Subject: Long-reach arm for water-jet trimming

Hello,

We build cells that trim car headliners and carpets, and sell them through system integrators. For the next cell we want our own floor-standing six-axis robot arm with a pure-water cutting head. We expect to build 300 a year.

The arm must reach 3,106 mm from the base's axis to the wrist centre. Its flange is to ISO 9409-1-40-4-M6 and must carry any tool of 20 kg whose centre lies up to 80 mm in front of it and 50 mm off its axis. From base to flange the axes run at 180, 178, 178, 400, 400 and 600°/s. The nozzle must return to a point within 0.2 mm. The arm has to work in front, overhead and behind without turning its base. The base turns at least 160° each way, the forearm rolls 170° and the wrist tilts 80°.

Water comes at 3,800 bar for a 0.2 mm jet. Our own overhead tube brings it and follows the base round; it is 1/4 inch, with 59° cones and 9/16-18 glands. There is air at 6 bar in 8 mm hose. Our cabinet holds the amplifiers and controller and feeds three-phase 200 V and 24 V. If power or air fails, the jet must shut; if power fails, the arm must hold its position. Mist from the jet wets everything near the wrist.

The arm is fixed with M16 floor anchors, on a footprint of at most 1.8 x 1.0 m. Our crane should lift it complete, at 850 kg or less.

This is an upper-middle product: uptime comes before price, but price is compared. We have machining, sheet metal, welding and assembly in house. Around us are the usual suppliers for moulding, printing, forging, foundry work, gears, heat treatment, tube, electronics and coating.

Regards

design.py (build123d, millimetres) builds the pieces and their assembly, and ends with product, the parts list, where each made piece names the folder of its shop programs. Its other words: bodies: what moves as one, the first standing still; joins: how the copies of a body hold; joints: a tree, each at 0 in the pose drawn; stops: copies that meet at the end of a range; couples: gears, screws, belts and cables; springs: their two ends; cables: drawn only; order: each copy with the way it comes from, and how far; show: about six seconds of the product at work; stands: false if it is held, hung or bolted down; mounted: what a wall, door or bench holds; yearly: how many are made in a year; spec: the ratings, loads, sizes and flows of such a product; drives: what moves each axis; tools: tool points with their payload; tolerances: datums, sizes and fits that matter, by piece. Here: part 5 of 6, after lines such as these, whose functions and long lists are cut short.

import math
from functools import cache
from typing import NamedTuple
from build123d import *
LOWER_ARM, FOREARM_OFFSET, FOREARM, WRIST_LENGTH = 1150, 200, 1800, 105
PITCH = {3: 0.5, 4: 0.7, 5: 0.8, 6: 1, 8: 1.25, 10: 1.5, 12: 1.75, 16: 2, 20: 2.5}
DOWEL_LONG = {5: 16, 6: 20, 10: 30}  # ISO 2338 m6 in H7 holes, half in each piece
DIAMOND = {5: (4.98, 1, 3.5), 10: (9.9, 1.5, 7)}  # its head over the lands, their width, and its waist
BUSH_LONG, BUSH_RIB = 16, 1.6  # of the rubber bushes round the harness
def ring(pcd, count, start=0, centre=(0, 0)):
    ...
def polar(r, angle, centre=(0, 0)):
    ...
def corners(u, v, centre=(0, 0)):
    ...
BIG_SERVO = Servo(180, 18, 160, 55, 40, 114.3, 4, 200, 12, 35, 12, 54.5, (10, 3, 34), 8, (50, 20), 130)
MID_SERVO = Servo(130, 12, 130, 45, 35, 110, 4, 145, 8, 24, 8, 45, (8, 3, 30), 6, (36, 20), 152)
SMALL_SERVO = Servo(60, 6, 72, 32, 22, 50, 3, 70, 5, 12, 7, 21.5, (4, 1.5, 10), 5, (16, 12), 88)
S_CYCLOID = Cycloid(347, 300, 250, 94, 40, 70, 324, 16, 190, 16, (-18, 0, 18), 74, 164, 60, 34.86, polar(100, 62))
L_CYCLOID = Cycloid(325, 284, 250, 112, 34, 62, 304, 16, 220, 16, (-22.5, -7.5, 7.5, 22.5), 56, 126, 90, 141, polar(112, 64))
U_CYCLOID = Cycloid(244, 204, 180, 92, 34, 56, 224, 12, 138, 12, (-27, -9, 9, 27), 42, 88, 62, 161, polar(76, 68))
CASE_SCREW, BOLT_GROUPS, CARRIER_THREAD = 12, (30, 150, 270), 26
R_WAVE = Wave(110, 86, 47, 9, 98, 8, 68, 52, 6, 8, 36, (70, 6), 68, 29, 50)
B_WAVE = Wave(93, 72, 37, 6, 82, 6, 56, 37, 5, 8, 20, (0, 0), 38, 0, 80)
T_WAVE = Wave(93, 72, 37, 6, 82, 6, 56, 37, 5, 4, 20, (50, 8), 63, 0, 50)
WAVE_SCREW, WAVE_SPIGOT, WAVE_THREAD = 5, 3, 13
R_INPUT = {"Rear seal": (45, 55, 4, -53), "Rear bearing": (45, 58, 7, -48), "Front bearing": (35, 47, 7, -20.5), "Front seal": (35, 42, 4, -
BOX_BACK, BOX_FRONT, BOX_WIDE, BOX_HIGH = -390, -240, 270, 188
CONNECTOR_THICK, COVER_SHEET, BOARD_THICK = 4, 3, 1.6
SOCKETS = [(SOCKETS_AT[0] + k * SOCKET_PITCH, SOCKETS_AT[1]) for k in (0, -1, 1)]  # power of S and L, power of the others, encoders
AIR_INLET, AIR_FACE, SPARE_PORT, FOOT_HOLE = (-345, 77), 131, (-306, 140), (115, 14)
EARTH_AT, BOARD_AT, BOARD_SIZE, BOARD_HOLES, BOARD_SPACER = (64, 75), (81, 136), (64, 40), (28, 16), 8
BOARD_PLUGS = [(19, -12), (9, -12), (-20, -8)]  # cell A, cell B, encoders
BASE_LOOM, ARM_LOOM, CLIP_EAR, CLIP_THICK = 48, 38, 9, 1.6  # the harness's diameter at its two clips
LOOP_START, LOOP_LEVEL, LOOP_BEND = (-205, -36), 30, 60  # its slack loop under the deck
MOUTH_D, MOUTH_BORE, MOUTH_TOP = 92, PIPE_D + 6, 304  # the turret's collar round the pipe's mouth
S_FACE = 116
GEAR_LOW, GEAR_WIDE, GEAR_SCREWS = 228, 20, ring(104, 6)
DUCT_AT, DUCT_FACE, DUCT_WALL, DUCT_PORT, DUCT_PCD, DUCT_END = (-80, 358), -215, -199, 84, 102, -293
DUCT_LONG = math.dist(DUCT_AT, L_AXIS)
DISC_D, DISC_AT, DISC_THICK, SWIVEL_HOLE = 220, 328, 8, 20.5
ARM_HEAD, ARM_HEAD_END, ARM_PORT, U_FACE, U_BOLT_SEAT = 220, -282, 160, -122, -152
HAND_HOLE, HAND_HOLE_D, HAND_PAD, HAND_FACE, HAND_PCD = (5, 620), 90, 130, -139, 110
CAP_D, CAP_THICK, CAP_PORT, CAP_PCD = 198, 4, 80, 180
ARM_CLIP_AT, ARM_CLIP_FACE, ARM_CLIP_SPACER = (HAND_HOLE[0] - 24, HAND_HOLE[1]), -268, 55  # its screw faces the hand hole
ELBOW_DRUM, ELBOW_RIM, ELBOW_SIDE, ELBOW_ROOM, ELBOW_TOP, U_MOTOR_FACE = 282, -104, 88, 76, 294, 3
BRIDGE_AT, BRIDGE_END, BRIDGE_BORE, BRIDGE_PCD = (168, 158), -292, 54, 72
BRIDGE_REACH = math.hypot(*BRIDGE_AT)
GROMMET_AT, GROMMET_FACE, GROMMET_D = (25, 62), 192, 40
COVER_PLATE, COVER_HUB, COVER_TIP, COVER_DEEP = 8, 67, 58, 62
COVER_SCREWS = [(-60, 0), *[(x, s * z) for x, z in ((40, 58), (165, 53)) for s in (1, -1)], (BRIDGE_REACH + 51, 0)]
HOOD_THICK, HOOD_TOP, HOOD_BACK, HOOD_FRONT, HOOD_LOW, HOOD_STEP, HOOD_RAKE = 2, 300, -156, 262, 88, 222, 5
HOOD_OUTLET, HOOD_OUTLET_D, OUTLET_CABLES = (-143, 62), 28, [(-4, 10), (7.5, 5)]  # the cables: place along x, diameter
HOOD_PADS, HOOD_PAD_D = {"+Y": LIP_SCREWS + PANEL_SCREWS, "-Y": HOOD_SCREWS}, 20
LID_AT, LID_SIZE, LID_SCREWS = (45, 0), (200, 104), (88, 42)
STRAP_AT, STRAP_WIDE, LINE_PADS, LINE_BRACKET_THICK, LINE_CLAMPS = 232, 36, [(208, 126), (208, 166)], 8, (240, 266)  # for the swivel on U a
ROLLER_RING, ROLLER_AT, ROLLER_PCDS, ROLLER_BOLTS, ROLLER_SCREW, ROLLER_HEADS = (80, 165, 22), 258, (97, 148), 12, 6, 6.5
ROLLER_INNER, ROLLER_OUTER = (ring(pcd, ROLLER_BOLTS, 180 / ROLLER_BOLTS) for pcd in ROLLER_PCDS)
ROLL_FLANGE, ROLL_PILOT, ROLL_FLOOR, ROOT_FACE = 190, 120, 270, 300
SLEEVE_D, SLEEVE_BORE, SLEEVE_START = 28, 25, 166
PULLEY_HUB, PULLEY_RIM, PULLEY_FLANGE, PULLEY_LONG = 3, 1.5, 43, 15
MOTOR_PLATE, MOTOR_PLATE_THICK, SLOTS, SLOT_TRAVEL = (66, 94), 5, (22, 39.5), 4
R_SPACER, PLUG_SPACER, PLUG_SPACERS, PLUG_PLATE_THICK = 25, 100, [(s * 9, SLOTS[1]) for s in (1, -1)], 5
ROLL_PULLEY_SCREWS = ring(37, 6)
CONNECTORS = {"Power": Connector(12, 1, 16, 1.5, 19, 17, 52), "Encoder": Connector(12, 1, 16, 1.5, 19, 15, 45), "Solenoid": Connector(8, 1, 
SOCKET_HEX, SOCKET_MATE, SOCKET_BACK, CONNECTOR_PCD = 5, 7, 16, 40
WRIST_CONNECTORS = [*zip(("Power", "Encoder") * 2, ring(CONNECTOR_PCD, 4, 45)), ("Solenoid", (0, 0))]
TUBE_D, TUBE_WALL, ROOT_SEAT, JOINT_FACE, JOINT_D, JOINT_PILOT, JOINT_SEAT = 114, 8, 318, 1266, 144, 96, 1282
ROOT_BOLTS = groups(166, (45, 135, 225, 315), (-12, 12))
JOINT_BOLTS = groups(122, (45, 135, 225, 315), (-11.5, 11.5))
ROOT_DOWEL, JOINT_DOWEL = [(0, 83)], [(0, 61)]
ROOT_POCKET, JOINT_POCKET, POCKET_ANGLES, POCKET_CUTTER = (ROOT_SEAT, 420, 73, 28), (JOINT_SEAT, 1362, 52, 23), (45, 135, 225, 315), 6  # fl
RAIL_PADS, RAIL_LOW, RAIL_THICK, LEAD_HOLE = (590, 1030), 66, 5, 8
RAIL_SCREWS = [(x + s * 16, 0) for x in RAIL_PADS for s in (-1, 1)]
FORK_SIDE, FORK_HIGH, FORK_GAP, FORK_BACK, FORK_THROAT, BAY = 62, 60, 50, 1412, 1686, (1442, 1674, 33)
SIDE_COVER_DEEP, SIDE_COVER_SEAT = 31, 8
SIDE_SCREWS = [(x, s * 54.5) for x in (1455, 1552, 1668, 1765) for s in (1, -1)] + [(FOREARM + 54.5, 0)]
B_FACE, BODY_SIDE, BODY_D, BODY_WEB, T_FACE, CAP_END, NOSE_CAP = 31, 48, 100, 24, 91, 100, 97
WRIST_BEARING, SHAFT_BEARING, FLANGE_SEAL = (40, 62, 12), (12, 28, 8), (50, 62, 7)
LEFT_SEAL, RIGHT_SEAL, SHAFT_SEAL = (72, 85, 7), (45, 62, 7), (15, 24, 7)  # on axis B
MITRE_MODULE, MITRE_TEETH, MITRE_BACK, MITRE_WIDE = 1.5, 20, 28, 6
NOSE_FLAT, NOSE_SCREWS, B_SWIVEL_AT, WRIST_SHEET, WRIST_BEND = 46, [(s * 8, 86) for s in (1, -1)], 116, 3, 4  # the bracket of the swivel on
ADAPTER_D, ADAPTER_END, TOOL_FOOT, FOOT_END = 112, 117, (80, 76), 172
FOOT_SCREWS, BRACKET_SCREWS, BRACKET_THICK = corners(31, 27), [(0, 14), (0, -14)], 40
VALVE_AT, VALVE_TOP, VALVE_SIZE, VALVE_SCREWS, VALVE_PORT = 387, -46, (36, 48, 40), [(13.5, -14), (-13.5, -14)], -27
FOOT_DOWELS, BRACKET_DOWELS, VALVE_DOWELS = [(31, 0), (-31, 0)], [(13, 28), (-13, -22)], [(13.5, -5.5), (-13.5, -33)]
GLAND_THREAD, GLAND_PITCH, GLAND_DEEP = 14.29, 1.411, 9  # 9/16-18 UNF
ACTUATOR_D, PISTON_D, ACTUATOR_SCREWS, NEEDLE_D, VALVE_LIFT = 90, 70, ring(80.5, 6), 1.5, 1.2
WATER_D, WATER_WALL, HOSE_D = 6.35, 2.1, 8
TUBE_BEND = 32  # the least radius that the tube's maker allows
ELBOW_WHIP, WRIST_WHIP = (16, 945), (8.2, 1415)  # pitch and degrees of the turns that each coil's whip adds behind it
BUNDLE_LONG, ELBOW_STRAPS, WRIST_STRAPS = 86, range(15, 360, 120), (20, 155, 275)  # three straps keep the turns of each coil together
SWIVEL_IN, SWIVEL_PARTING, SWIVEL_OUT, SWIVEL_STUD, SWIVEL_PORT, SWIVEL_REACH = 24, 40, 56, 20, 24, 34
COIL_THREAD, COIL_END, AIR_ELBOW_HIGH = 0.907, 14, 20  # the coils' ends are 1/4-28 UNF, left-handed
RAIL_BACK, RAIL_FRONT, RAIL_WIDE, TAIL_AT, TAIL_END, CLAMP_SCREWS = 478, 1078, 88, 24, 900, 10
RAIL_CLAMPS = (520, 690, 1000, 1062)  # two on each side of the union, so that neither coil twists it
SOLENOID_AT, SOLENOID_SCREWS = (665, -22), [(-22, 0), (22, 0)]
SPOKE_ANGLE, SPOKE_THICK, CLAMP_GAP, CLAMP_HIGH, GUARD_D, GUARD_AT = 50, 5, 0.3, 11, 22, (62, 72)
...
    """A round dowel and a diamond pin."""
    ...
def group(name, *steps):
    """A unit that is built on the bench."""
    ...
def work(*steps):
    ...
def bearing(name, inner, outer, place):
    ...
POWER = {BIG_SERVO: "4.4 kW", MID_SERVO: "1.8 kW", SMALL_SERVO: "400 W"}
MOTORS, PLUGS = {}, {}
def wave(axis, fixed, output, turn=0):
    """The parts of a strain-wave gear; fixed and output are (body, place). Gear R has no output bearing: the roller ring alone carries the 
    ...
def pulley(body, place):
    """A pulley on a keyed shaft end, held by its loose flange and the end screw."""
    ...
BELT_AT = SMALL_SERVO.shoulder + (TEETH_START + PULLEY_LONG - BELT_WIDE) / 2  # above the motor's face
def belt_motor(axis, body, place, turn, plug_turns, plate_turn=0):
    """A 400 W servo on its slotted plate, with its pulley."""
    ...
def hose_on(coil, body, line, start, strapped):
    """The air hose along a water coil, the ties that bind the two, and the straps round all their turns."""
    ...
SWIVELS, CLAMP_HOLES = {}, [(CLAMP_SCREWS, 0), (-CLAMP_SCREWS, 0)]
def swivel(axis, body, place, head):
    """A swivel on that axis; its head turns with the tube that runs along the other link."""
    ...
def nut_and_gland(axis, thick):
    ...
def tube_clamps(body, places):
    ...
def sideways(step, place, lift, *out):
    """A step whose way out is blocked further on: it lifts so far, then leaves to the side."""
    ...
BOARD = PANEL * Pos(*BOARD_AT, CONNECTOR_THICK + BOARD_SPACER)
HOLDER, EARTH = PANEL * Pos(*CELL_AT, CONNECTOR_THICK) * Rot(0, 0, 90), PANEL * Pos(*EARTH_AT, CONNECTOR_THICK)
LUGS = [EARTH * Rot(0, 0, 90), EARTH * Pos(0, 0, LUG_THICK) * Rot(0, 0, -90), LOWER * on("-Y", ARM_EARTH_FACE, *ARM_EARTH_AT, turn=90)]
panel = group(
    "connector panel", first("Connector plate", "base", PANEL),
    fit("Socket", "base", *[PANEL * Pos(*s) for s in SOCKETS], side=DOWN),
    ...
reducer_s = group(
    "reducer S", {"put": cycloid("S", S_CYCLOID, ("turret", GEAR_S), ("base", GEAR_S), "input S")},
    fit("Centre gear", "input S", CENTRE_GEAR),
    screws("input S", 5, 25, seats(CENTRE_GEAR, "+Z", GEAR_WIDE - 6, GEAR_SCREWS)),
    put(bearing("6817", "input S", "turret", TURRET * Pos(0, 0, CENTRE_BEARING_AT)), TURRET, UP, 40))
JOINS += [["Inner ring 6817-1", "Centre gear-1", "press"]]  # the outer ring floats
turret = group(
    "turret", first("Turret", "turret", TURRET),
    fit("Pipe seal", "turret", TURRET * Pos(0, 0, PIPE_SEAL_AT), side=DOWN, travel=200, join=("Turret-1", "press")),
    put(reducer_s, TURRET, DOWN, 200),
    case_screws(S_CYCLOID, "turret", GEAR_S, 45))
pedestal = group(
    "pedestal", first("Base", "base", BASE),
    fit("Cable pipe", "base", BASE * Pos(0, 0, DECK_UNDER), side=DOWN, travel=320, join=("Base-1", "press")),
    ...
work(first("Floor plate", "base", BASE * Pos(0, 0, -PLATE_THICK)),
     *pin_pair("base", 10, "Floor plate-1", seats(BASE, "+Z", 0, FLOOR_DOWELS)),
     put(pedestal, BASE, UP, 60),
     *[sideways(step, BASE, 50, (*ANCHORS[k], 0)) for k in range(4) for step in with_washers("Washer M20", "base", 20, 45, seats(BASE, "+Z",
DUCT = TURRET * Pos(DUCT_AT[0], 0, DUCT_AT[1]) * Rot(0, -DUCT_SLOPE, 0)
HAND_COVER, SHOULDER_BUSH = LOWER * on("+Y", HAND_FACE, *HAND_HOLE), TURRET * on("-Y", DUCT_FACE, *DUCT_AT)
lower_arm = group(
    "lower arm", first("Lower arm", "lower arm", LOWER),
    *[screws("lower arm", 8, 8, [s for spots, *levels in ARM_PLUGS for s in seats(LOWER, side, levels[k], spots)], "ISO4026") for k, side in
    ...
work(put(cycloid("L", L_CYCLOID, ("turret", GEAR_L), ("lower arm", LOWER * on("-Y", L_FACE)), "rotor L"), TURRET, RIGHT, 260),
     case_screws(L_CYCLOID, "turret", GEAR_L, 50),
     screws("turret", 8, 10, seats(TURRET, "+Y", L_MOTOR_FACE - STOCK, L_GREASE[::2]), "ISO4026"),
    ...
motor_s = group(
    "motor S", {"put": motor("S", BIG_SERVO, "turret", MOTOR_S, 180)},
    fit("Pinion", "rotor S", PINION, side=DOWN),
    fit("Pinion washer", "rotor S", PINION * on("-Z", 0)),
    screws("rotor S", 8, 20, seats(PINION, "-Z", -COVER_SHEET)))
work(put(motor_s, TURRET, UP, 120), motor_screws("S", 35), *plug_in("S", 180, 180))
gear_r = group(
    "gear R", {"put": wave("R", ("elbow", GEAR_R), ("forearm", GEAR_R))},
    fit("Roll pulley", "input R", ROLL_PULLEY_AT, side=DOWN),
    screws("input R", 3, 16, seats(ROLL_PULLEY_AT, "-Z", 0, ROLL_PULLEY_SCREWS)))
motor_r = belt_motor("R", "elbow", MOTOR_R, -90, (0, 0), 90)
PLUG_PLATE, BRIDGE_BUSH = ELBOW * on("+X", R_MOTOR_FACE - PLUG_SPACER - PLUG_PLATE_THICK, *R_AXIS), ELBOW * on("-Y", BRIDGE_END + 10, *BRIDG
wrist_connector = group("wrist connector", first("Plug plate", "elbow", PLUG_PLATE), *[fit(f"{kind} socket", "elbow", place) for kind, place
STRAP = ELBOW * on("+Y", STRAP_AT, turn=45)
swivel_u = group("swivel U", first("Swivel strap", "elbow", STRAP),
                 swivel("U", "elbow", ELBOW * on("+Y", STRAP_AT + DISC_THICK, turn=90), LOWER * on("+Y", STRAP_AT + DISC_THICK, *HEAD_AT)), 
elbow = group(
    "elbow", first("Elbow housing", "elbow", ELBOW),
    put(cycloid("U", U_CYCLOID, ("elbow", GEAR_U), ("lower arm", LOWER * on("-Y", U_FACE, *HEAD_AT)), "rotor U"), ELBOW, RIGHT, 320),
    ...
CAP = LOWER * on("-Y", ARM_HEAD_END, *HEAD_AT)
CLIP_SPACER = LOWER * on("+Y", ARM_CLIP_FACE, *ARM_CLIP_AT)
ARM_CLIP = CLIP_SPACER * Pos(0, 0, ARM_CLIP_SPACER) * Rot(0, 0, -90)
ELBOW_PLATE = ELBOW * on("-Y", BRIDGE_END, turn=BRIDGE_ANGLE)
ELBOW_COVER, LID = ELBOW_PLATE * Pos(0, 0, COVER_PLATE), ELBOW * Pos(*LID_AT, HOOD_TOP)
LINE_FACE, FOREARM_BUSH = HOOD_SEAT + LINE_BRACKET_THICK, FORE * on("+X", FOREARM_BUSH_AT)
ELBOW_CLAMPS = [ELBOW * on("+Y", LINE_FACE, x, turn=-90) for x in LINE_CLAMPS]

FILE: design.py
work(put(elbow, ELBOW, LEFT, 260),
     screws("lower arm", 12, 55, seats(LOWER, "-Y", U_BOLT_SEAT, carrier_holes(U_CYCLOID, HEAD_AT))),
     fit("Earth lug", "lower arm", LUGS[2], travel=140),
     screws("lower arm", 6, 12, [LUGS[2] * Pos(0, 0, LUG_THICK)], wet=True),
     fit("Clip spacer", "lower arm", CLIP_SPACER, travel=150),
     fit("Arm clip", "lower arm", ARM_CLIP, travel=90),
     screws("lower arm", 6, 12, [ARM_CLIP * Pos(0, 0, CLIP_THICK)], "ISO7380"),
     fit("Arm cap", "lower arm", CAP),
     screws("lower arm", 6, 12, seats(CAP, "+Z", CAP_THICK, ring(CAP_PCD, 6)), "ISO7380"),
     fit("Bridge bush", "elbow", BRIDGE_BUSH, join=("Elbow housing-1", "press")),
     fit("Elbow plate", "elbow", ELBOW_PLATE),
     screws("elbow", 6, 20, seats(ELBOW, "-Y", BRIDGE_END - COVER_PLATE, BRIDGE_SCREWS)),
     fit("Snap bush", "elbow", ELBOW_PLATE, join=("Elbow plate-1", "snap")),
     put(swivel_u, ELBOW, LEFT, 40),
     screws("elbow", 6, 20, seats(STRAP, "+Z", DISC_THICK, STRAP_HOLES)),
     fit("Line bracket", "elbow", ELBOW * on("-Y", LINE_FACE), side=DOWN),
     screws("elbow", 6, 20, seats(ELBOW, "+Y", LINE_FACE, LINE_PADS)),
     *tube_clamps("elbow", ELBOW_CLAMPS),
     fit("Forearm tube", "forearm", FORE, side=AHEAD),
     *with_washers("Washer M8", "forearm", 8, 35, seats(FORE, "+X", ROOT_SEAT, ROOT_BOLTS), wet=True),
     fit("Forearm bush", "forearm", FOREARM_BUSH, join=("Forearm tube-1", "press")),
     dowels("forearm", 6, "Forearm tube-1", seats(FORE, "+X", JOINT_FACE, JOINT_DOWEL)))

# ---------------------------------------------------------------- wrist, with axes B and T
GEAR_B, GEAR_T, ALONG_T = FORE * on("-Y", B_FACE, *B_AXIS), WRIST * on("+X", T_FACE), FLANGE * on("+X", 0)
TRUNNION_AT, SHAFT, MITRE_T = FORE * on("-Y", 0, *B_AXIS), WRIST * on("-Y", 0), WRIST * on("+X", 0, turn=180 / MITRE_TEETH)
MOTOR_B, MOTOR_T = FORE * on("+Y", FORK_SIDE, *B_MOTOR_AT), FORE * on("-Y", -FORK_SIDE, *T_MOTOR_AT)
SIDE_COVERS = [FORE * on("+Y", FORK_SIDE), FORE * on("-Y", -FORK_SIDE)]


def mitre_gear(body, place):
    return [fit("Mitre gear", body, place, side=DOWN), *with_washers("Wide washer M5", body, 5, 10, seats(place, "-Z", MITRE_BACK - PULLEY_LONG), "ISO7380")]


def shaft_bearing(k, side):
    return [put(bearing("6001", "cross shaft", "forearm", SHAFT * Pos(0, 0, SHAFT_BEARINGS[k])), SHAFT, side, 40),
            fit("Shim ring", "cross shaft", SHAFT * Pos(0, 0, (MITRE_BACK, PULLEY_AT - SHIM[2])[k]), side=side, travel=30),
            fit("Key", "cross shaft", SHAFT * Pos(0, 0, SHAFT_KEYS[k]), side=AHEAD, travel=20)]


trunnion = group(
    "trunnion", first("Trunnion", "forearm", TRUNNION_AT),
    fit("Shaft seal", "forearm", TRUNNION_AT * Pos(0, 0, SHAFT_SEAL_AT), travel=30, join=("Trunnion-1", "press")),
    fit("Cross shaft", "cross shaft", SHAFT, side=DOWN, travel=90),
    fit("Wave washer", "forearm", TRUNNION_AT * Pos(0, 0, WASHER_SEAT), travel=40),
    *shaft_bearing(0, DOWN), *shaft_bearing(1, UP), *mitre_gear("cross shaft", SHAFT))  # the shim ring's thickness sets the mesh
JOINS += [*[[f"Inner ring 6001-{k}", "Cross shaft-1", "press"] for k in (1, 2)], ["Outer ring 6908-1", "Wrist body-1", "press"]]
wrist_body = group(
    "wrist body", first("Wrist body", "wrist", WRIST),
    fit("Left seal B", "wrist", WRIST * on("+Y", BODY_SIDE - LEFT_SEAL[2]), travel=20, join=("Wrist body-1", "press")),
    *[screws("wrist", 8, 8, seats(WRIST, side, sign(side) * (BODY_D / 2 - 1)), "ISO4026", wet=True) for side in ("+Z", "-Z")])
gear_t = group("gear T", {"put": wave("T", ("wrist", GEAR_T), ("flange", GEAR_T), 180 / MITRE_TEETH)}, *mitre_gear("input T", MITRE_T))
tool_flange = group("tool flange", first("Tool flange", "flange", ALONG_T), fit("Dowel", "flange", ALONG_T * Pos(*DOWEL_AT, T_FACE - 7), join=("Tool flange-1", "press")))  # m6 in H7
nose = group("nose", first("Nose cap", "wrist", ALONG_T), fit("Flange seal", "wrist", ALONG_T * Pos(0, 0, SEAL_AT), join=("Nose cap-1", "press")))
motor_b, motor_t = belt_motor("B", "forearm", MOTOR_B, 90, (180, 230)), belt_motor("T", "forearm", MOTOR_T, 90, (0, 50))
wrist = group(
    "wrist", first("Fork", "forearm", FORE),
    put(wrist_body, WRIST, AHEAD, 140),
    put(wave("B", ("forearm", GEAR_B), ("wrist", WRIST * on("-Y", B_FACE))), FORE, LEFT, 60),
    screws("forearm", WAVE_SCREW, 16, seats(FORE, "+Y", FORK_SIDE + B_WAVE.rim, case_holes(B_WAVE, B_AXIS))),
    screws("wrist", 5, 16, seats(WRIST, "-Y", BODY_WEB, output_holes(B_WAVE))),
    put(bearing("6908", "forearm", "wrist", SHAFT * Pos(0, 0, WRIST_BEARING_END - WRIST_BEARING[2])), FORE, RIGHT, 60),
    fit("Right seal B", "wrist", SHAFT * Pos(0, 0, WRIST_BEARING_END), travel=40, join=("Wrist body-1", "press")),
    put(trunnion, FORE, RIGHT, 80),
    screws("forearm", WAVE_SCREW, 16, seats(TRUNNION_AT, "+Z", TRUNNION_END, case_holes(B_WAVE))),
    put(gear_t, WRIST, AHEAD, 80),
    put(tool_flange, FLANGE, AHEAD, 60),
    screws("flange", 5, 20, seats(ALONG_T, "+Z", WRIST_LENGTH - 6, FLANGE_SCREWS)),
    put(nose, WRIST, AHEAD, 70),
    screws("wrist", WAVE_SCREW, 50, seats(ALONG_T, "+Z", CAP_END - 5.5, case_holes(T_WAVE)), wet=True),
    put(motor_b, FORE, LEFT, 150), put(motor_t, FORE, RIGHT, 150),
    *pulley("input B", FORE * on("+Y", PULLEY_AT, *B_AXIS)), *pulley("cross shaft", SHAFT * Pos(0, 0, PULLEY_AT)),
    laid_on("Belt B", "forearm", MOTOR_B * Pos(0, 0, BELT_AT)), laid_on("Belt T", "forearm", MOTOR_T * Pos(0, 0, BELT_AT)),
    *[step for place in (MOTOR_B, MOTOR_T) for step in with_washers("Washer M4", "forearm", 4, 12, seats(place, "+Z", MOTOR_PLATE_THICK, corners(*SLOTS)))])

CLAMPS = [FORE * Pos(x, TAIL_AT, RAIL_TOP) * Rot(0, 0, 90) for x in RAIL_CLAMPS]
SOLENOID = FORE * Pos(*SOLENOID_AT, RAIL_TOP)
UNIONS = [FORE * on("+X", TAIL_END, TAIL_AT, RAIL_TOP + WATER_D / 2), FORE * ELBOW_LINE.tips[1], FLANGE * WRIST_LINE.tips[1]]
work(fit("Rail", "forearm", FORE * Pos(0, 0, RAIL_LOW)),
     screws("forearm", 6, 12, seats(FORE, "+Z", RAIL_TOP, RAIL_SCREWS), wet=True),
     fit("Lead grommet", "forearm", FORE * Pos(RAIL_PADS[0], 0, RAIL_TOP), join=("Rail-1", "press")),
     fit("Elbow coil", "forearm", FORE, side=AHEAD, travel=980),
     *[fit("Union", "forearm", place, travel=24) for place in UNIONS[:2]],
     *tube_clamps("forearm", CLAMPS),
     fit("Solenoid valve", "forearm", SOLENOID),
     screws("forearm", 4, 30, seats(SOLENOID, "+Z", 26, SOLENOID_SCREWS), wet=True),
     put(wrist, FORE, AHEAD, 40),
     *[sideways(step, FORE, 39, (0, *polar(80, angle))) for k, angle in enumerate(POCKET_ANGLES)
       for step in with_washers("Washer M8", "forearm", 8, 35, seats(FORE, "+X", JOINT_SEAT, JOINT_BOLTS[2 * k:2 * k + 2]), wet=True)])

# ---------------------------------------------------------------- covers
hood = group(
    "hood", first("Hood", "elbow", ELBOW),
    fit("Hood floor", "elbow", ELBOW, side=DOWN, travel=40, join=("Hood-1", "weld")),  # four spot welds
    laid_on("Flap seal", "elbow", ELBOW),
    fit("Clinch nut", "elbow", *seats(ELBOW, "-Z", HOOD_UNDER, HOOD_CUTS[0].spots), travel=10, join=("Hood-1", "press")),
    fit("Hood grommet", "elbow", ELBOW * Pos(*HOOD_OUTLET, HOOD_FLOOR), side=DOWN, travel=20, join=("Hood floor-1", "snap")))
JOINS += [["Flap seal-1", "Hood-1", "glue"], ["Hood seal-1", "Elbow housing-1", "glue"]]
work(fit("Hand cover", "lower arm", HAND_COVER),
     screws("lower arm", 5, 12, seats(HAND_COVER, "+Z", COVER_SHEET, ring(HAND_PCD, 4, 45))),
     fit("Elbow cover", "elbow", ELBOW_COVER),
     screws("elbow", 5, 20, seats(ELBOW_COVER, "+Z", COVER_SEAT, COVER_SCREWS)),
     laid_on("Hood seal", "elbow", ELBOW),
     put(hood, ELBOW, UP, 240),
     fit("Hood panel", "elbow", ELBOW * on("-Y", ELBOW_SIDE + HOOD_THICK), side=DOWN, travel=200),
     *[screws("elbow", 5, 12, seats(ELBOW, side, sign(side) * (ELBOW_SIDE + HOOD_THICK), spots), "ISO7380") for side, spots in HOOD_PADS.items()],
     fit("Hood lid", "elbow", LID),
     screws("elbow", 4, 6, seats(LID, "+Z", HOOD_THICK, corners(*LID_SCREWS)), "ISO7380"),
     *[step for place in SIDE_COVERS for step in (fit("Side cover", "forearm", place), screws("forearm", 4, 16, seats(place, "+Z", SIDE_COVER_SEAT, SIDE_SCREWS), wet=True))])

# ---------------------------------------------------------------- cutting head
VALVE = FLANGE * Pos(VALVE_AT, 0, VALVE_TOP)
ACTUATOR, SPOKE_CLAMP_AT = VALVE * Rot(0, 0, -30), FLANGE * on("-X", FOOT_END - CLAMP_GAP - 0.08, *SPOKE_TIP, turn=-SPOKE_ANGLE)
AIR_ELBOW, CLIPS = ACTUATOR * Pos(0, 0, CAP_TOP) * Rot(0, 0, 200), seats(FORE, "+Z", FORK_HIGH, SLEEVE_CLIPS)


def ring_in(groove_, place):
    return place * Pos(0, 0, (groove_[1] + groove_[2]) / 2)


guard = group("line guard", first("Line guard", "forearm", FORE * Pos(0, *GUARD_AT)),
              *[fit("Guard clip", "forearm", place, side=BEHIND, travel=240, join=("Line guard-1", "clamp")) for place in CLIPS[::-1]])
bracket = group(
    "bracket", first("Tool bracket", "flange", FLANGE),
    *pin_pair("flange", 5, "Tool bracket-1", seats(FLANGE, "-X", FOOT_END, BRACKET_DOWELS)),
    *pin_pair("flange", 5, "Tool bracket-1", seats(VALVE, "+X", VALVE_BACK - VALVE_AT, VALVE_DOWELS)),
    fit("Tool foot", "flange", ALONG_T, side=DOWN),
    screws("flange", 8, 40, seats(ALONG_T, "-Z", FOOT_END - 24, BRACKET_SCREWS), wet=True))
piston = group(
    "piston", first("Piston", "needle", ACTUATOR),
    fit("Needle", "needle", ACTUATOR, side=DOWN, travel=20),
    fit("O-ring 65x2.5", "needle", ring_in(PISTON_GROOVE, ACTUATOR), travel=70),
    fit("O-ring 11x1.5", "needle", ring_in(STEM_GROOVE, ACTUATOR), travel=10),
    fit("O-ring 11x1.5", "needle", ring_in(ROD_GROOVE, ACTUATOR), side=DOWN, travel=70))
actuator = group(
    "actuator", first("Actuator base", "flange", ACTUATOR),
    fit("O-ring 65x2.5", "flange", ring_in(BASE_GROOVE, ACTUATOR), travel=10),
    put(piston, ACTUATOR, UP, 80),
    fit("Valve spring", "flange", ACTUATOR * Pos(0, 0, PISTON_TOP)),
    fit("Actuator cap", "flange", ACTUATOR, travel=90),
    screws("flange", 4, CAP_SCREW_LONG, seats(ACTUATOR, "-Z", PLATE_LOW, ACTUATOR_SCREWS), wet=True),
    fit("Vent", "flange", ACTUATOR * on("+X", 25, 0, VENT_AT)),
    fit("Air elbow", "flange", AIR_ELBOW))
WEB, HEAD_LEAN = WRIST * on("+X", WEB_AT), 15  # the swivel's head leans back toward the guard
WRIST_CLAMPS = seats(WEB, "-Z", 0, WEB_CLAMPS)
swivel_b = group("swivel B", first("Wrist bracket", "wrist", WEB),
                 swivel("B", "wrist", WRIST * on("+Y", B_SWIVEL_AT, turn=90), FORE * on("+Y", B_SWIVEL_AT, *B_AXIS, turn=180 - HEAD_LEAN)), *nut_and_gland("B", WRIST_SHEET))
needle_seal = group("needle seal", first("Needle seal", "flange", VALVE), fit("O-ring 3x1.5", "flange", VALVE * Pos(0, 0, (SEAL_FLOOR + SEAL_NECK) / 2), side=DOWN, travel=10))
wrist_coil = group("wrist coil", first("Wrist coil", "flange", FLANGE), *[fit(piece, "flange", VALVE * on("+Y", PORT_FACE, *PORT[0]), side=DOWN, travel=30) for piece in ("Gland", "Collar")],
                   fit("Union", "flange", UNIONS[2], travel=24))
nozzle_nut = group("nozzle nut", first("Nozzle nut", "flange", VALVE), fit("Orifice", "flange", VALVE, travel=20))
work(put(guard, FORE, UP, 40),
     screws("forearm", 5, 10, [place * Pos(0, 0, CLIP_THICK) for place in CLIPS], wet=True),
     put(swivel_b, WRIST, LEFT, 40),
     screws("wrist", 5, 12, seats(ALONG_T, "+X", NOSE_FLAT + WRIST_SHEET, NOSE_SCREWS), wet=True),
     *tube_clamps("wrist", WRIST_CLAMPS),
     fit("Adapter", "flange", ALONG_T),
     screws("flange", 6, 16, seats(ALONG_T, "+Z", ADAPTER_END - 6.5, TOOL_SCREWS), wet=True),
     *pin_pair("flange", 5, "Adapter-1", seats(ALONG_T, "+Z", ADAPTER_END, FOOT_DOWELS)),
     put(bracket, FLANGE, AHEAD, 40),
     screws("flange", 6, 65, seats(ALONG_T, "+Z", FOOT_END, [s for s in FOOT_SCREWS if s[0] < 0]), wet=True),
     fit("Valve body", "flange", VALVE, side=AHEAD),
     screws("flange", 6, 50, seats(VALVE, "+X", VALVE_SIZE[0] / 2, VALVE_SCREWS), wet=True),
     {"put": wrist_coil, "path": [way(FLANGE, 0, 30, 0), way(FLANGE, 360, 0, 0)]},
     fit("Spoke", "flange", ALONG_T * Pos(0, 0, FOOT_END), travel=20),
     screws("flange", 6, 70, seats(ALONG_T, "+Z", FOOT_END + SPOKE_THICK, [s for s in FOOT_SCREWS if s[0] > 0]), wet=True),
     fit("Tube clamp", "flange", SPOKE_CLAMP_AT, travel=7),
     screws("flange", 4, 16, seats(SPOKE_CLAMP_AT, "+Z", CLAMP_HIGH, CLAMP_HOLES), wet=True),
     fit("Valve seat", "flange", VALVE, side=DOWN),
     fit("Nozzle tube", "flange", VALVE, side=DOWN),
     put(needle_seal, VALVE, UP, 40),
     fit("Back-up ring", "flange", VALVE, travel=40),
     put(actuator, VALVE, UP, 60),
     put(nozzle_nut, VALVE, DOWN, 30),
     *hose_on("Elbow", "forearm", ELBOW_LINE, ELBOW_HOSE, ELBOW_STRAPS), *hose_on("Wrist", "flange", WRIST_LINE, WRIST_HOSE, WRIST_STRAPS))


# ================================================================ cables, hoses and tubes
# A station is (body, point, direction), the last two in the whole assembly's frame.
def station(body, place, at, direction):
    return body, Vector(where(place, *at)), Vector(way(place, *direction)).normalized()


def route(body, *stations, place=None):
    return [station(body, place or FRAMES[body], *s) for s in stations]


def lane(stations, r, angle):
    """The line of one cable in a bundle: r from the bundle's middle, at that angle round it."""
    side, before, out = Vector(way(BASE, *polar(r, angle)[::-1], 0)), Vector(UP), []
    for body, at, direction in stations:
        if before.cross(direction).length > 1e-6:
            side = side.rotate(Axis((0, 0, 0), before.cross(direction)), before.get_angle(direction))
        out.append((body, at + side, before := direction))
    return out


def cable(d, finish, *routes):
    return {"d": d, "finish": finish, "through": [[body, [round(v, 2) for v in at], [round(v, 4) for v in direction]] for r in routes for body, at, direction in r]}


def into_plug(axis, k):
    servo, body = MOTORS[axis][:2]
    r = 0.62 * servo.plugs[k]
    return route(body, ((1.5 * r, 0, PLUG_HIGH[servo.plugs[k]] - 0.75 * r), BEHIND), place=PLUGS[axis][k])


def hose_end(body, line, angle, back=0):
    return route(body, ((0, 0, -back), RIGHT), place=FRAMES[body] * line.on_helix(angle, HOSE_OUT))


def union_end(body, k, direction):
    return route(body, ((0, 0, UNION_LONG - 20), direction), place=UNIONS[k])


def backward(stations):
    return [(body, at, -direction) for body, at, direction in stations[::-1]]


def swivel_port(axis):
    body, place, _ = SWIVELS[axis]
    return route(body, ((0, -SWIVEL_REACH, SWIVEL_IN), RIGHT), place=place)


def swivel_head(axis):
    return route(f"swivel {axis}", ((0, SWIVEL_REACH, SWIVEL_OUT), LEFT), place=SWIVELS[axis][2])


def clamped(body, places):
    return [station(body, place, (0, y, WATER_D / 2), LEFT) for place, y in zip(places, (-6, 10))]


def whip_turns(body, place, line, whip, last, out=0):
    """The turns behind a coil, from the rearmost to one that is so many degrees from the coil's end."""
    pitch, degrees = whip
    count = round((degrees - last) / 50)
    return [station(body, place * line.on_helix(line.angle + a, out), (0, 0, -pitch * a / 360), RIGHT) for a in (degrees - k * (degrees - last) / count for k in range(count + 1))]


def level_arc(r, angles, centre=(0, 0)):
    return [((*polar(r, a, centre), LOOP_LEVEL), (*polar(1, a + 90), 0)) for a in angles]


# From the base's clip the harness lies in a slack, greased loop round the room under the deck, and rises through the pipe with 7 of room all round.
# The 1.3 m up to the pipe bush take S's twist at 140 degrees a metre. On each side of the arm's clip 0.9 m and more takes that of L and of U.
# The cables of S and L leave it above the bush, so the rest lies 5 off the middle.
TO_TURRET = lane([*route("base", ((*LOOP_START, LOOP_LEVEL), AHEAD), ((LOOP_START[0] + 18, LOOP_START[1], LOOP_LEVEL), AHEAD), *level_arc(LOOP_BEND * (1 + math.sqrt(2)), range(-135, 180, 45)),
                         *level_arc(LOOP_BEND, (180, 225, 270), (-LOOP_BEND, LOOP_BEND)), ((0, 0, LOOP_LEVEL + LOOP_BEND), UP), ((0, 0, 195), UP)),
                  *route("turret", ((0, 0, MOUTH_TOP - BUSH_LONG), UP), ((0, 0, MOUTH_TOP), UP))], (BASE_LOOM - ARM_LOOM) / 2, 180)
TO_HEAD = [*route("turret", ((-14, -70, 364), (-0.35, -1, 0)), ((-62, -145, DUCT_AT[1]), (-0.6, -1, 0))),
           *route("turret", ((0, DUCT_WALL, 0), RIGHT), ((0, -262, 0), RIGHT), ((74, -335, 0), AHEAD), ((DUCT_LONG - 52, -335, 0), AHEAD), ((DUCT_LONG, DUCT_END + 8, 0), LEFT), place=DUCT),
           *route("lower arm", ((0, -220, 68), UP), ((8, -215, 260), UP), (where(LOWER.inverse() * ARM_CLIP, 0, ARM_LOOM / 2 + CLIP_EAR, ARM_LOOM / 2 + 1), UP), ((14, -212, 940), UP))]
TO_ELBOW = [*TO_HEAD, *route("lower arm", ((0, -214, LOWER_ARM - 62), UP), ((0, ARM_HEAD_END + 4, LOWER_ARM), RIGHT)),
            *route("elbow", ((52, 0, 36), AHEAD), ((BRIDGE_REACH - 50, 0, 40), AHEAD), ((BRIDGE_REACH, 0, -10), DOWN), ((BRIDGE_REACH, 0, -205), DOWN), place=ELBOW_PLATE)]
TO_SOCKETS = TO_TURRET + TO_ELBOW + route("elbow", ((120, -52, 160), BEHIND), ((0, -62, 168), (-1, 0, 0.1)), ((-40, -31, 186), (0, 0.9, 0.4)), ((-6, 0, FOREARM_OFFSET), AHEAD))
FROM_PLUGS = route("forearm", ((SLEEVE_START + 5, 0, 0), AHEAD), ((ROLL_FLOOR + 5, 0, 0), AHEAD), ((500, 0, 0), AHEAD))
TO_FORK = route("forearm", ((950, 0, 0), AHEAD), ((1380, 0, 0), AHEAD))
BACK_OF_SOCKETS = BOX_BACK - CONNECTOR_THICK + 18


def through_outlet(k):
    return [((HOOD_OUTLET[0] + OUTLET_CABLES[k][0], HOOD_OUTLET[1], HOOD_FLOOR + z), DOWN) for z in (6, -2)]


# Axis: for its power cable and its encoder cable, the diameter, the place along the socket, the lane (radius, angle) and the stations before the plug.
HARNESS = {
    "S": ((13, -30, (22, 20), route("turret", ((10, 72, 376), (0, 1, 0.6)), ((-40, 164, 413), (-1, 0.2, 0)))), (5, -25, (22, 50), route("turret", ((10, 40, 420), (0, 0.3, 1)), ((-60, 103, 517), BEHIND)))),
    "L": ((13, 20, (22, -20), route("turret", ((2, 68, 354), (0.1, 1, 0.1)), ((50, 130, 362), (1, 0.4, 0)))), (5, -15, (22, -50), route("turret", ((-10, 70, 338), LEFT), ((60, 222, 420), (1, 0.7, 0.3))))),
    "U": ((10, -35, (13.5, 90), route("elbow", ((105, -22, 150), (-1, 0.4, 0)), ((0, 15, 160), (-1, 0.2, 0)), ((-100, 46, 150), (-1, 0.35, -0.4)), *through_outlet(0), ((-146, 95, 50), (0.1, 0.8, -0.55)))),
          (5, -5, (12, 135), route("elbow", ((105, -5, 150), (-1, 0.4, 0)), ((0, 32, 160), (-1, 0.2, 0)), ((-100, 58, 136), (-1, 0.2, -0.5)), *through_outlet(1), ((-132, 92, 66), (0.2, 0.9, -0.3)), ((-105, 150, 42), (0.5, 0.7, -0.5))))),
    "R": ((6.5, 0, (12.5, 270), route("elbow", ((140, 5, 160), (-0.6, 1, 0.1)), ((76, 50, 215), UP))), (5, 5, (12, 230), route("elbow", ((130, 0, 148), (-0.8, 1, 0)), ((49, 32, 210), UP)))),
    "B": ((6.5, 12, (5.2, 0), route("forearm", ((1480, -18, 42), AHEAD), ((1545, -26, 42), AHEAD))), (5, 15, (5.2, 90), route("forearm", ((1480, -6, 42), AHEAD), ((1560, -10, 40), (1, -0.2, -0.1))))),
    "T": ((6.5, 24, (5.2, 180), route("forearm", ((1446, 24, 36), AHEAD))), (5, 25, (5.2, 270), route("forearm", ((1464, 50, -24), (0.1, 1, 0)), ((1472, 83, 6), (0.8, -0.15, 1))))),
}


AIR_LANE, EARTH_LANE, EARTH_D, WRIST_BUNDLE = (13, 180), (12.5, 0), 5, 17


def from_socket(k, along):
    return route("base", ((BACK_OF_SOCKETS, SOCKETS[k][0], SOCKETS[k][1] + along), AHEAD))


def from_lug(body, k):
    return route(body, ((-LUG_LONG, 0, 3), BEHIND), place=LUGS[k])


def to_wrist(d, start, place, connector, onward, last):
    """Two cables: from the base to that socket on the plug plate, and from its plug on."""
    (kind, spot), line, count = WRIST_CONNECTORS[connector], lane(TO_SOCKETS + FROM_PLUGS + onward, *place), len(TO_SOCKETS)
    back, front = (route("elbow", ((*spot, PLUG_PLATE_THICK + z), UP), place=PLUG_PLATE) for z in (-SOCKET_BACK, SOCKET_HEX + CONNECTORS[kind].long))
    return [cable(d, "black rubber", start, line[:count], back), cable(d, "black rubber", front, line[count:], last)]


def motor_cables(axis, k):
    d, along, place, last = HARNESS[axis][k]
    start = from_socket(2 if k else 0 if axis in "SL" else 1, along)
    if axis in "BT":
        return to_wrist(d, start, place, 2 * "BT".index(axis) + k, TO_FORK, last + into_plug(axis, k))
    return [cable(d, "black rubber", start, lane(TO_TURRET + TO_ELBOW * (axis in "UR"), *place), last, into_plug(axis, k))]


def ways(bush, axes, *more):
    """Where the cables of those axes, and more (each a diameter and a lane), pass through a bush at that place."""
    found = []
    for d, place in [*[(d, place) for axis in axes for d, _, place, _ in HARNESS[axis]], *more]:
        nearest = min((at for _, at, _ in lane(TO_SOCKETS + FROM_PLUGS + TO_FORK, *place)), key=lambda at: (at - bush.position).length)
        found.append((d, where(bush.inverse(), *nearest)[:2]))
    return found


def harness_ways(bush, axes="UR"):
    return ways(bush, axes, (HOSE_D, AIR_LANE), (EARTH_D, EARTH_LANE), (WRIST_BUNDLE + 0.2, (0, 0)))


THROUGH_GUARD = lambda z: route("forearm", *[((x, GUARD_AT[0], GUARD_AT[1] + z), AHEAD) for x in GUARD_ENDS])
SOLENOID_TOP = RAIL_TOP + 38
CABLES = [
    *[one for axis in HARNESS for k in (0, 1) for one in motor_cables(axis, k)],
    # 24 V to the solenoid valve, on two cores
    *to_wrist(4, from_socket(1, 36), (0, 0), 4, [],
              route("forearm", ((RAIL_PADS[0], 0, 44), UP), ((RAIL_PADS[0], 0, RAIL_TOP + 6), UP), ((562, -4, 102), (-1, -0.3, 0)), ((550, -22, 94), (0.6, -0.6, -0.3)), ((SOLENOID_AT[0] - 78, SOLENOID_AT[1], 92), AHEAD))),
    # earth: from the stud to each power socket, and along the harness to the lower arm
    *[cable(EARTH_D, "green rubber", from_lug("base", 0), route("base", ((BACK_OF_SOCKETS + 8, EARTH_AT[0] + 4 * k - 2, 34), AHEAD), ((BACK_OF_SOCKETS + 32 + 6 * k, 36, 34), RIGHT),
                                                                ((BACK_OF_SOCKETS + 30, SOCKETS[k][0] + 26, 42), RIGHT)), backward(from_socket(k, -49))) for k in (0, 1)],
    cable(EARTH_D, "green rubber", from_lug("base", 1), route("base", ((BACK_OF_SOCKETS + 6, EARTH_AT[0], 113.5), (1, -0.05, 0)), ((BACK_OF_SOCKETS + 50, 40, 88), (1, -0.9, -0.8))), lane(TO_TURRET + TO_HEAD, *EARTH_LANE),
          route("lower arm", ((0, -172, LOWER_ARM - 60), (0, 0.2, 1))), backward(from_lug("lower arm", 2))),
    # plus and minus of each cell to the board, and two cores from the board to the encoder socket
    *[cable(1.2, "red rubber", route("base", ((28, y, 6), AHEAD), ((38, y, 17), (0.4, 0, 1)), place=HOLDER), route("base", ((u, v, BOARD_THICK + 6), DOWN), place=BOARD)) for (y, _), (u, v) in zip(CELL_SPOTS[::-1], BOARD_PLUGS)],
    *[cable(1.2, "black rubber", route("base", ((-28, y, 6), BEHIND), ((-36, y, 14), UP), ((-26, y, 22), AHEAD), ((38, y - 2, 27), AHEAD), place=HOLDER), route("base", ((u + 2, v, BOARD_THICK + 6), DOWN), place=BOARD))
      for (y, _), (u, v) in zip(CELL_SPOTS[::-1], BOARD_PLUGS)],
    cable(3, "black rubber", route("base", ((*BOARD_PLUGS[2], BOARD_THICK + 6), UP), place=BOARD), route("base", ((BACK_OF_SOCKETS + 20, 44, 134), (0, -1, 0.3))), backward(from_socket(2, 45))),
    # water: four bought whips of the coils' tube, ready bent or wound, and coned and threaded at both ends. The first runs beside the lower arm from the swivel on L to that on U, and keeps its shape.
    # The second goes through the line bracket's clamps and winds to the elbow coil's union. The third runs from the rail's union through two clamps and the guard to the swivel on B.
    # The fourth goes through the wrist bracket's clamps and winds to the wrist coil's union. The cell's supply, which comes to the swivel on L from a coil overhead on axis S, is left out like its cabinet.
    cable(WATER_D, "stainless steel", swivel_head("L"),
          route("lower arm", ((-10, 392, 150), (-0.15, 0, 1)), ((-46, 386, 410), (-0.2, 0, 1)), ((-72, 382, 447), (-1, -0.1, 0.7)), ((-116, 377, 480), (-1, -0.15, 0.9)), ((-143, 360, 555), (0.35, -0.2, 0.9)),
                ((-63, 360, 631), (0.67, 0.2, 0.84)), ((-31, 392, 720), UP), ((-56, 350, 810), (0, -0.4, 1))), backward(swivel_head("U"))),
    cable(WATER_D, "stainless steel", swivel_port("U"), route("elbow", ((134, 182, 0), (0.6, -1, 0))), clamped("elbow", ELBOW_CLAMPS), route("elbow", ((313, 60, 0), RIGHT)),
          whip_turns("elbow", FORE, ELBOW_LINE, ELBOW_WHIP, 160), route("forearm", ((346, 60, 262), (0, 1, 0.2)), ((352, 180, 258), (0.05, 1, -0.55))), union_end("forearm", 1, DOWN)),
    cable(WATER_D, "stainless steel", union_end("forearm", 0, UP), route("forearm", ((RAIL_FRONT, TAIL_AT, RAIL_TOP + WATER_D / 2), AHEAD), ((1250, 32, 92), (1, 0.1, 0))), THROUGH_GUARD(-4),
          route("forearm", *[((GUARD_ENDS[1] + TUBE_BEND, y, GUARD_AT[1] - 4), LEFT) for y in (GUARD_AT[0] + TUBE_BEND, B_SWIVEL_AT + 20)]), backward(swivel_head("B"))),
    cable(WATER_D, "stainless steel", swivel_port("B"), clamped("wrist", WRIST_CLAMPS), route("wrist", ((80, 92, -133), (0.25, -1, -0.35))),
          whip_turns("wrist", WRIST, WRIST_LINE, WRIST_WHIP, 225), route("flange", ((110, 94, 164), (-0.1, 0.9, -0.42)), ((107, 132, 108), DOWN)), union_end("flange", 2, DOWN)),
    # air: filter, elbow coil, solenoid valve, wrist coil, actuator. Each hose is tied on along the whip's turns too, and runs on through its coiled part in one length
    cable(HOSE_D, "orange rubber", route("base", ((AIR_INLET[0], FILTER_INSIDE - AIR_FACE, AIR_INLET[1]), LEFT), ((-305, -62, 58), (1, 0.2, -0.4))), lane(TO_TURRET + TO_ELBOW, *AIR_LANE),
          route("elbow", ((150, -25, 128), (-0.1, 1, -0.9)), ((146, 14, 76), (0.5, 0.4, -0.7)), ((GROMMET_FACE - BUSH_LONG, *GROMMET_AT), AHEAD), ((GROMMET_FACE, *GROMMET_AT), AHEAD), ((270, -5, 28), (1, -0.8, -0.6))),
          whip_turns("elbow", FORE, ELBOW_LINE, ELBOW_WHIP, 130, HOSE_OUT)[1:], *[hose_end("forearm", ELBOW_LINE, ELBOW_LINE.angle + a, HOSE_D) for a in (60, 11)], hose_end("forearm", ELBOW_LINE, ELBOW_LINE.angle)),
    cable(HOSE_D, "orange rubber", hose_end("forearm", ELBOW_LINE, ELBOW_HOSE),
          route("forearm", ((412, -150, 160), (0, 0.8, 0.6)), ((430, -40, 165), (0.4, 1, -0.3)), ((560, -15, 135), (1, 0, 0.1)), ((SOLENOID_AT[0] - 8, SOLENOID_AT[1], SOLENOID_TOP), DOWN))),
    cable(HOSE_D, "orange rubber", route("forearm", ((SOLENOID_AT[0] + 8, SOLENOID_AT[1], SOLENOID_TOP), UP), ((730, -28, 150), (1, -0.1, -0.1)), ((876, -45, 101), (1, 0, -0.35)), ((955, -35, 82), (1, 0.2, 0)),
                                         ((1163, 15, 111), (1, 0.22, 0)), ((1376, 55, 88), (1, 0.15, -0.15))), THROUGH_GUARD(3.5),
          route("forearm", *[((GUARD_ENDS[1] + TUBE_BEND, y, GUARD_AT[1] + 4), LEFT) for y in (GUARD_AT[0] + TUBE_BEND, 180)]),
          route("wrist", ((0, 250, 5), (0.5, 0, -1)), ((72, 150, -108), (0.3, -1, -0.7))), whip_turns("wrist", WRIST, WRIST_LINE, WRIST_WHIP, 90, HOSE_OUT), hose_end("flange", WRIST_LINE, WRIST_LINE.angle)),
    cable(HOSE_D, "orange rubber", hose_end("flange", WRIST_LINE, WRIST_HOSE),
          route("flange", ((156, -98, 146), (0.2, 0.7, 0.7)), ((182, 23, 195), (0.2, 1, 0)), ((200, 92, 140), (0.4, 0.1, -1)), ((260, 50, 88), (1, -0.5, 0))), route("flange", ((24, 0, AIR_ELBOW_HIGH - 8), BEHIND), place=AIR_ELBOW)),
]


# ================================================================ list of pieces
GREY = "#a9abae paint"

# Valve body, nozzle tube and coils are of cold-worked bar and tube, as sold for 4,100 bar.
MADE = {
    "Floor plate": ("mild steel S235", "#b4b2ab paint"), "Base": ("cast iron", "#8f9194 paint"), "Connector plate": ("mild steel S235", GREY), "Battery board": ("FR4", "green plastic"),
    "Cable pipe": ("steel C45", "steel"), "Centre gear": ("case-hardening steel 16MnCr5", "steel"), "Pinion": ("case-hardening steel 16MnCr5", "steel"), "Pinion washer": ("mild steel S235", "steel"),
    "Turret": ("ductile iron", GREY), "Post": ("free-cutting steel 11SMnPb30", "zinc steel"), "Swivel disc": ("aluminium 5052-H32", "aluminium"), "Shoulder duct": ("aluminium A356", GREY),
    "Lower arm": ("ductile iron", GREY), "Hand cover": ("mild steel S235", GREY), "Arm cap": ("mild steel S235", GREY),
    "Elbow housing": ("aluminium A356", GREY), "Elbow plate": ("aluminium 5052-H32", GREY), "Elbow cover": ("aluminium A356", GREY), "Hood": ("steel DC01", GREY), "Hood panel": ("steel DC01", GREY),
    "Hood floor": ("steel DC01", GREY), "Hood lid": ("steel DC01", "#5c5e58 paint"),
    "Motor plate": ("mild steel S235", "zinc steel"), "Pulley": ("aluminium 6061-T6", "aluminium"), "Pulley flange": ("stainless steel 304", "stainless steel"), "Roll pulley": ("aluminium 6061-T6", "aluminium"),
    "Roll flange": ("aluminium 7075-T6", "aluminium"), "Cable sleeve": ("acetal (POM)", "white plastic"), "Forearm tube": ("aluminium A356", GREY), "Rail": ("aluminium 5052-H32", "aluminium"),
    "Fork": ("aluminium A356", GREY), "Side cover": ("aluminium A356", GREY), "Wrist body": ("aluminium A356", GREY), "Trunnion": ("steel C45", "zinc steel"), "Cross shaft": ("steel C45", "steel"),
    "Nose cap": ("aluminium 6061-T6", GREY), "Tool flange": ("stainless steel 304", "stainless steel"), "Adapter": ("aluminium 6061-T6", "aluminium"), "Tool foot": ("aluminium 6061-T6", "aluminium"),
    "Tool bracket": ("aluminium 6061-T6", "aluminium"), "Spoke": ("aluminium 5052-H32", "aluminium"), "Valve body": ("stainless steel 316", "stainless steel"), "Valve seat": ("stainless steel 420", "stainless steel"),
    "Nozzle tube": ("stainless steel 316", "stainless steel"), "Nozzle nut": ("stainless steel 316", "stainless steel"), "Actuator base": ("aluminium 7075-T6", "#1d1d1f paint"),
    "Actuator cap": ("aluminium 6061-T6", "#1d1d1f paint"), "Piston": ("aluminium 6061-T6", "aluminium"), "Valve spring": ("spring steel", "zinc steel"),
    "Elbow coil": ("stainless steel 316", "stainless steel"), "Wrist coil": ("stainless steel 316", "stainless steel"), "Plug plate": ("mild steel S235", "zinc steel"),
    "Elbow post": ("free-cutting steel 11SMnPb30", "zinc steel"), "Swivel strap": ("aluminium 5052-H32", "aluminium"), "Line bracket": ("aluminium 5052-H32", "aluminium"),
    "Wrist bracket": ("stainless steel 304", "stainless steel"),
}
PIECES = {name: {"folder": name.lower().replace(" ", "_"), "material": material, "finish": finish} for name, (material, finish) in MADE.items()}


def thread(male, d, a, b, spots=MIDDLE, pitch=0, side="+Z"):
    return [{"male": male, "d": d, "pitch": pitch or PITCH[d], "from": list(point(side, a, *s)), "to": list(point(side, b, *s))} for s in spots]


def cut_threads(cuts):
    return [t for c in cuts if c.kind.startswith("tap") for t in thread(False, c.d, c.top, c.floor, c.spots, c.thread_pitch, c.side)]


def tube_thread(line):
    return [{"male": True, "d": WATER_D, "pitch": COIL_THREAD, "from": where(tip, 0, 0, 0), "to": where(tip, 0, 0, -COIL_END)} for tip in line.tips]


for name, threads in {
        **{name: thread(True, size.stud, -POST_RELIEF, -size.stud_long) + cut_threads(size.cuts) for name, size in (("Post", L_POST), ("Elbow post", U_POST))},
        "Turret": cut_threads(TURRET_CUTS), "Elbow housing": cut_threads(ELBOW_CUTS), "Valve body": cut_threads(VALVE_CUTS),
        "Piston": cut_threads(PISTON_CUTS), "Nozzle nut": cut_threads(NUT_CUTS),
        "Nozzle tube": thread(True, NOZZLE_D, NOZZLE_TOP, NOZZLE_TOP - NOZZLE_THREADS[0], pitch=1) + thread(True, NOZZLE_D, NOZZLE_END, NOZZLE_END + NOZZLE_THREADS[1], pitch=1),
        "Actuator base": thread(True, 12, -STUD, STUD_RELIEF, pitch=1.25), "Elbow coil": tube_thread(ELBOW_LINE), "Wrist coil": tube_thread(WRIST_LINE)}.items():
    PIECES[name]["threads"] = threads


def buy(piece, name, material, finish, grams, threads=(), **more):
    PIECES[piece] = {"bought": name, "material": material, "finish": finish, "grams": grams, **({"threads": threads} if threads else {}), **more}


PIECES |= {piece: {"bought": name, **({"material": "stainless steel", "finish": "stainless steel"} if name.endswith("A4") else {})} for piece, name in SCREWS.items()}
PIECES |= {piece: {"bought": name} for piece, name in {"Washer M4": "ISO7089 M4", "Washer M20": "ISO7089 M20", "Dowel": "ISO2338 6x28", "O-ring 65x2.5": "ORING 65x2.5", "O-ring 11x1.5": "ORING 11x1.5",
                                                       "O-ring 3x1.5": "ORING 3x1.5", "Clinch nut": "CLINCH M4", "Earth nut": "ISO4032 M6", "Swivel nut": "ISO4035 M20x1.5",
                                                       "Inner ring 6001": "BEARING 6001", "Outer ring 6001": "BEARING 6001"}.items()}
PIECES |= {f"Dowel {d}x{long}": {"bought": f"ISO2338 {d}x{long}"} for d, long in DOWEL_LONG.items()}
PLUG_PITCH = {50: 1.5, 36: 1.5, 20: 1, 16: 1, 12: 1}
for servo, torque, grams in ((BIG_SERVO, "28.4 N m", (6000, 7500, 4800, 300, 3400, 700)), (MID_SERVO, "11.5 N m", (2700, 3400, 2100, 120, 1600, 450)), (SMALL_SERVO, "1.27 N m", (400, 550, 250, 25, 350, 100))):
    size, name = POWER[servo], f"AC servo motor 200 V {POWER[servo]} {torque}, {6000 if servo is SMALL_SERVO else 5000} rpm at most, with shaft seal, 24 V brake and absolute encoder"
    power, signal = (thread(True, d, high, high + SOCKET_HIGH[d], [(0, deep)], PLUG_PITCH[d], "+Y") for d, (high, deep) in zip(servo.plugs, socket_places(servo)))
    buy(f"Motor housing {size}", name, "aluminium", "black paint", grams[0], power * (servo.socket < servo.frame))
    buy(f"Stator {size}", name, "electrical steel", "copper", grams[1])
    buy(f"Rotor {size}", name, "steel", "steel", grams[2], thread(False, servo.end_screw, servo.end, servo.end - 2.2 * servo.end_screw))
    buy(f"Motor bearing {size}", name, "steel", "steel", grams[3])
    buy(f"Brake {size}", name, "steel", "black paint", grams[4], power * (servo.socket > servo.frame))
    buy(f"Encoder {size}", name, "aluminium", "#3a3634 paint", grams[5], signal)
for d, name, grams in ((50, "power, 4 poles 630 V 100 A and 2 for the brake", 480), (36, "power, 4 poles 630 V 70 A and 2 for the brake", 260), (20, "encoder, 10 poles 125 V 3 A", 70),
                       (16, "power, 4 poles 630 V 14 A and 2 for the brake", 30), (12, "encoder, 8 poles 30 V 2 A", 15)):
    buy(f"Plug M{d}", f"keyed angle plug M{d} with split shell, {name}", "zinc", "#4c4e4a paint", grams, thread(False, d, 0, SOCKET_HIGH[d], pitch=PLUG_PITCH[d]))
for axis, unit, size, grams in (("S", S_CYCLOID, "RV-200C", (10500, 17500, 2100, 6600, 1000, 1300)), ("L", L_CYCLOID, "RV-320E", (10000, 17200, 1800, 4800, 1000, 900)), ("U", U_CYCLOID, "RV-110E", (5400, 6800, 550, 1100, 350, 400))):
    name = f"cycloidal reducer {size}, {unit.ratio}:1"
    for piece, mass in zip(("Reducer case", "Carrier", "Main bearing", "Cycloid disc", "Crankshaft", "Input gear"), grams):
        buy(f"{piece} {axis}", name, "steel", "blackened steel", mass)
    buy(f"Oil seal {axis}", name, "rubber NBR", "black rubber", 120)
    buy(f"Case O-ring {axis}", name, "rubber NBR", "black rubber", 5)
    PIECES[f"Carrier {axis}"]["threads"] = thread(False, unit.out_screw, 0, -CARRIER_THREAD, carrier_holes(unit))
PIECES["Input gear S"]["threads"] = thread(False, 5, S_FACE - GEAR_LOW, S_FACE - GEAR_LOW + WAVE_THREAD, GEAR_SCREWS)
for axis, unit, size, grams in (("R", R_WAVE, "unit size 25, with a hollow shaft in sealed bearings", (620, 0, 290, 330)), ("B", B_WAVE, "unit size 20, sealed and greased for life", (420, 180, 230, 150)),
                                ("T", T_WAVE, "unit size 20, sealed and greased for life", (470, 180, 230, 170))):
    name = f"strain wave gear {size}, {unit.ratio}:1"
    buy(f"Circular spline {axis}", name, "steel", "steel", grams[0])
    if grams[1]:
        buy(f"Output bearing {axis}", name, "steel", "steel", grams[1])
    for piece in R_INPUT if unit.hollow else ():
        buy(f"{piece} {axis}", name, *(("rubber NBR", "black rubber", 4) if piece.endswith("seal") else ("steel", "steel", 35)))
    buy(f"Flexspline {axis}", name, "steel", "steel", grams[2], thread(False, unit.out_screw, 0, -WAVE_THREAD, wave_screws(unit)))
    end = -unit.shoulder - SHAFT_END * (not unit.hollow)
    buy(f"Wave generator {axis}", name, "steel", "steel", grams[3], thread(False, 3, end, end + 8, ROLL_PULLEY_SCREWS) if unit.hollow else thread(False, 5, end, end + 11))
for size, name, grams in (("6817", "ball bearing 6817, 85 x 110 x 13", (110, 160)), ("6908", "sealed ball bearing 6908, 40 x 62 x 12", (45, 65)), ("RU124", "sealed crossed-roller bearing RU124, 80 x 165 x 22, with 12 M6 holes in each ring", (1050, 1560))):
    buy(f"Inner ring {size}", name, "steel", "steel", grams[0], thread(False, ROLLER_SCREW, ROLLER_RING[2], 0, ROLLER_INNER) * (size == "RU124"))
    buy(f"Outer ring {size}", name, "steel", "steel", grams[1])
for axis, long in (("R", 275), ("B", 475), ("T", 670)):
    buy(f"Belt {axis}", f"toothed belt HTD {long}-5M-9", "rubber CR", "black rubber", round(long / 30))
buy("Pipe seal", "rotary lip seal 70 x 90 x 10", "rubber NBR", "black rubber", 40)
buy("Flange seal", "rotary lip seal 50 x 62 x 7", "rubber FKM", "black rubber", 12)
buy("Left seal B", "rotary lip seal 72 x 85 x 7", "rubber FKM", "black rubber", 18)
buy("Right seal B", "rotary lip seal 45 x 62 x 7", "rubber FKM", "black rubber", 15)
buy("Shaft seal", "rotary lip seal 15 x 24 x 7", "rubber FKM", "black rubber", 4)
buy("V-ring", "V-ring seal VS-170", "rubber NBR", "black rubber", 70)
buy("Wave washer", "wave spring washer for a 28 mm bearing, 22 x 27.6 x 0.3, 3 high", "spring steel", "blackened steel", 0.5, flexible=True)
for d, grams in ((5, 2), (10, 15)):
    buy(f"Diamond pin {d}", f"hardened diamond locating pin {d} x {DOWEL_LONG[d]} with collar, shank p6, head {DIAMOND[d][0]} over two lands", "stainless steel", "stainless steel", grams)
buy("Washer M8", "washer ISO 7092 M8, A4", "stainless steel", "stainless steel", 1.5)
buy("Clip spacer", "hexagon spacer M6 x 55, male and female", "steel", "zinc steel", 36, thread(True, 6, 0, -8) + thread(False, 6, ARM_CLIP_SPACER, ARM_CLIP_SPACER - 13))
buy("Mitre gear", "hardened mitre gear, module 1.5, 20 teeth, bore 12 with keyway", "steel", "blackened steel", 45)
buy("Key", "parallel key DIN 6885 A 4 x 4 x 10", "steel", "steel", 1.2)
buy("Shim ring", "shim ring DIN 988 12 x 16 x 1", "steel", "steel", 0.7)
buy("Wide washer M5", "washer ISO 7093 M5", "steel", "zinc steel", 1.4)
buy("Spacer M3x8", "hexagon spacer M3 x 8, male and female", "brass", "brass", 1.6, thread(True, 3, 0, -CONNECTOR_THICK) + thread(False, 3, BOARD_SPACER, 2))
buy("Spacer M4x25", "hexagon spacer M4 x 25, male and female", "steel", "zinc steel", 10, thread(True, 4, 0, -6) + thread(False, 4, R_SPACER, R_SPACER - 13))
buy("Spacer M4x100", "hexagon spacer M4 x 100, male and female", "steel", "zinc steel", 42, thread(True, 4, 0, -6) + thread(False, 4, PLUG_SPACER, PLUG_SPACER - 13))
buy("Socket", "keyed rectangular panel socket, size 24B, with two locking levers, for six modules of up to 1,000 V 100 A", "zinc", "grey paint", 420)
buy("Cell holder", "holder for two AA cells, with separate leads", "PP", "black plastic", 12)
buy("Cell", "lithium thionyl chloride cell ER14505 3.6 V, not rechargeable", "steel", "purple plastic", 18)
buy("Earth lug", "toothed ring terminal M6 for 6 mm2", "copper", "copper", 3)
for kind, rating, grams in (("Power", "M12, M-coded, 5 poles and earth, 630 V 8 A", 25), ("Encoder", "M12, A-coded and screened, 8 poles 30 V 2 A", 18), ("Solenoid", "M8, A-coded, 3 poles 60 V 3 A", 6)):
    unit = CONNECTORS[kind]
    buy(f"{kind} socket", f"keyed panel socket {rating}, IP67", "brass", "chrome", grams,
        thread(True, unit.stud, 0, -PLUG_PLATE_THICK, pitch=unit.stud_pitch) + thread(True, unit.thread, SOCKET_HEX, SOCKET_HEX + SOCKET_MATE, pitch=unit.pitch))
    buy(f"{kind} plug", f"keyed moulded plug {rating}, IP67", "PA6", "black plastic", grams, thread(False, unit.thread, 0, SOCKET_MATE, pitch=unit.pitch))
buy("Air filter", "bulkhead line filter with push-in couplings for 8 mm hose, 10 bar", "PC", "#4c4e4a plastic", 70, thread(True, 16, 0, -12, pitch=1.5))
buy("Swivel body", "high-pressure angle swivel, 4,100 bar", "stainless steel", "stainless steel", 270,
    thread(True, 20, 0, -SWIVEL_STUD, pitch=1.5) + thread(False, GLAND_THREAD, -SWIVEL_PORT, GLAND_DEEP + 2 - SWIVEL_PORT, [(0, SWIVEL_IN)], GLAND_PITCH, "+Y"))
buy("Swivel head", "high-pressure angle swivel, 4,100 bar", "stainless steel", "stainless steel", 170)
buy("Union", "high-pressure coupling for 1/4 inch tube, with left-hand collars and anti-vibration collet glands, 4,100 bar", "stainless steel", "stainless steel", 140,
    thread(False, WATER_D, *UNION_COLLAR, pitch=COIL_THREAD))
buy("Gland", "gland 9/16-18 for 1/4 inch tube, 4,100 bar", "stainless steel", "stainless steel", 19, thread(True, GLAND_THREAD, 1, -GLAND_DEEP, pitch=GLAND_PITCH))
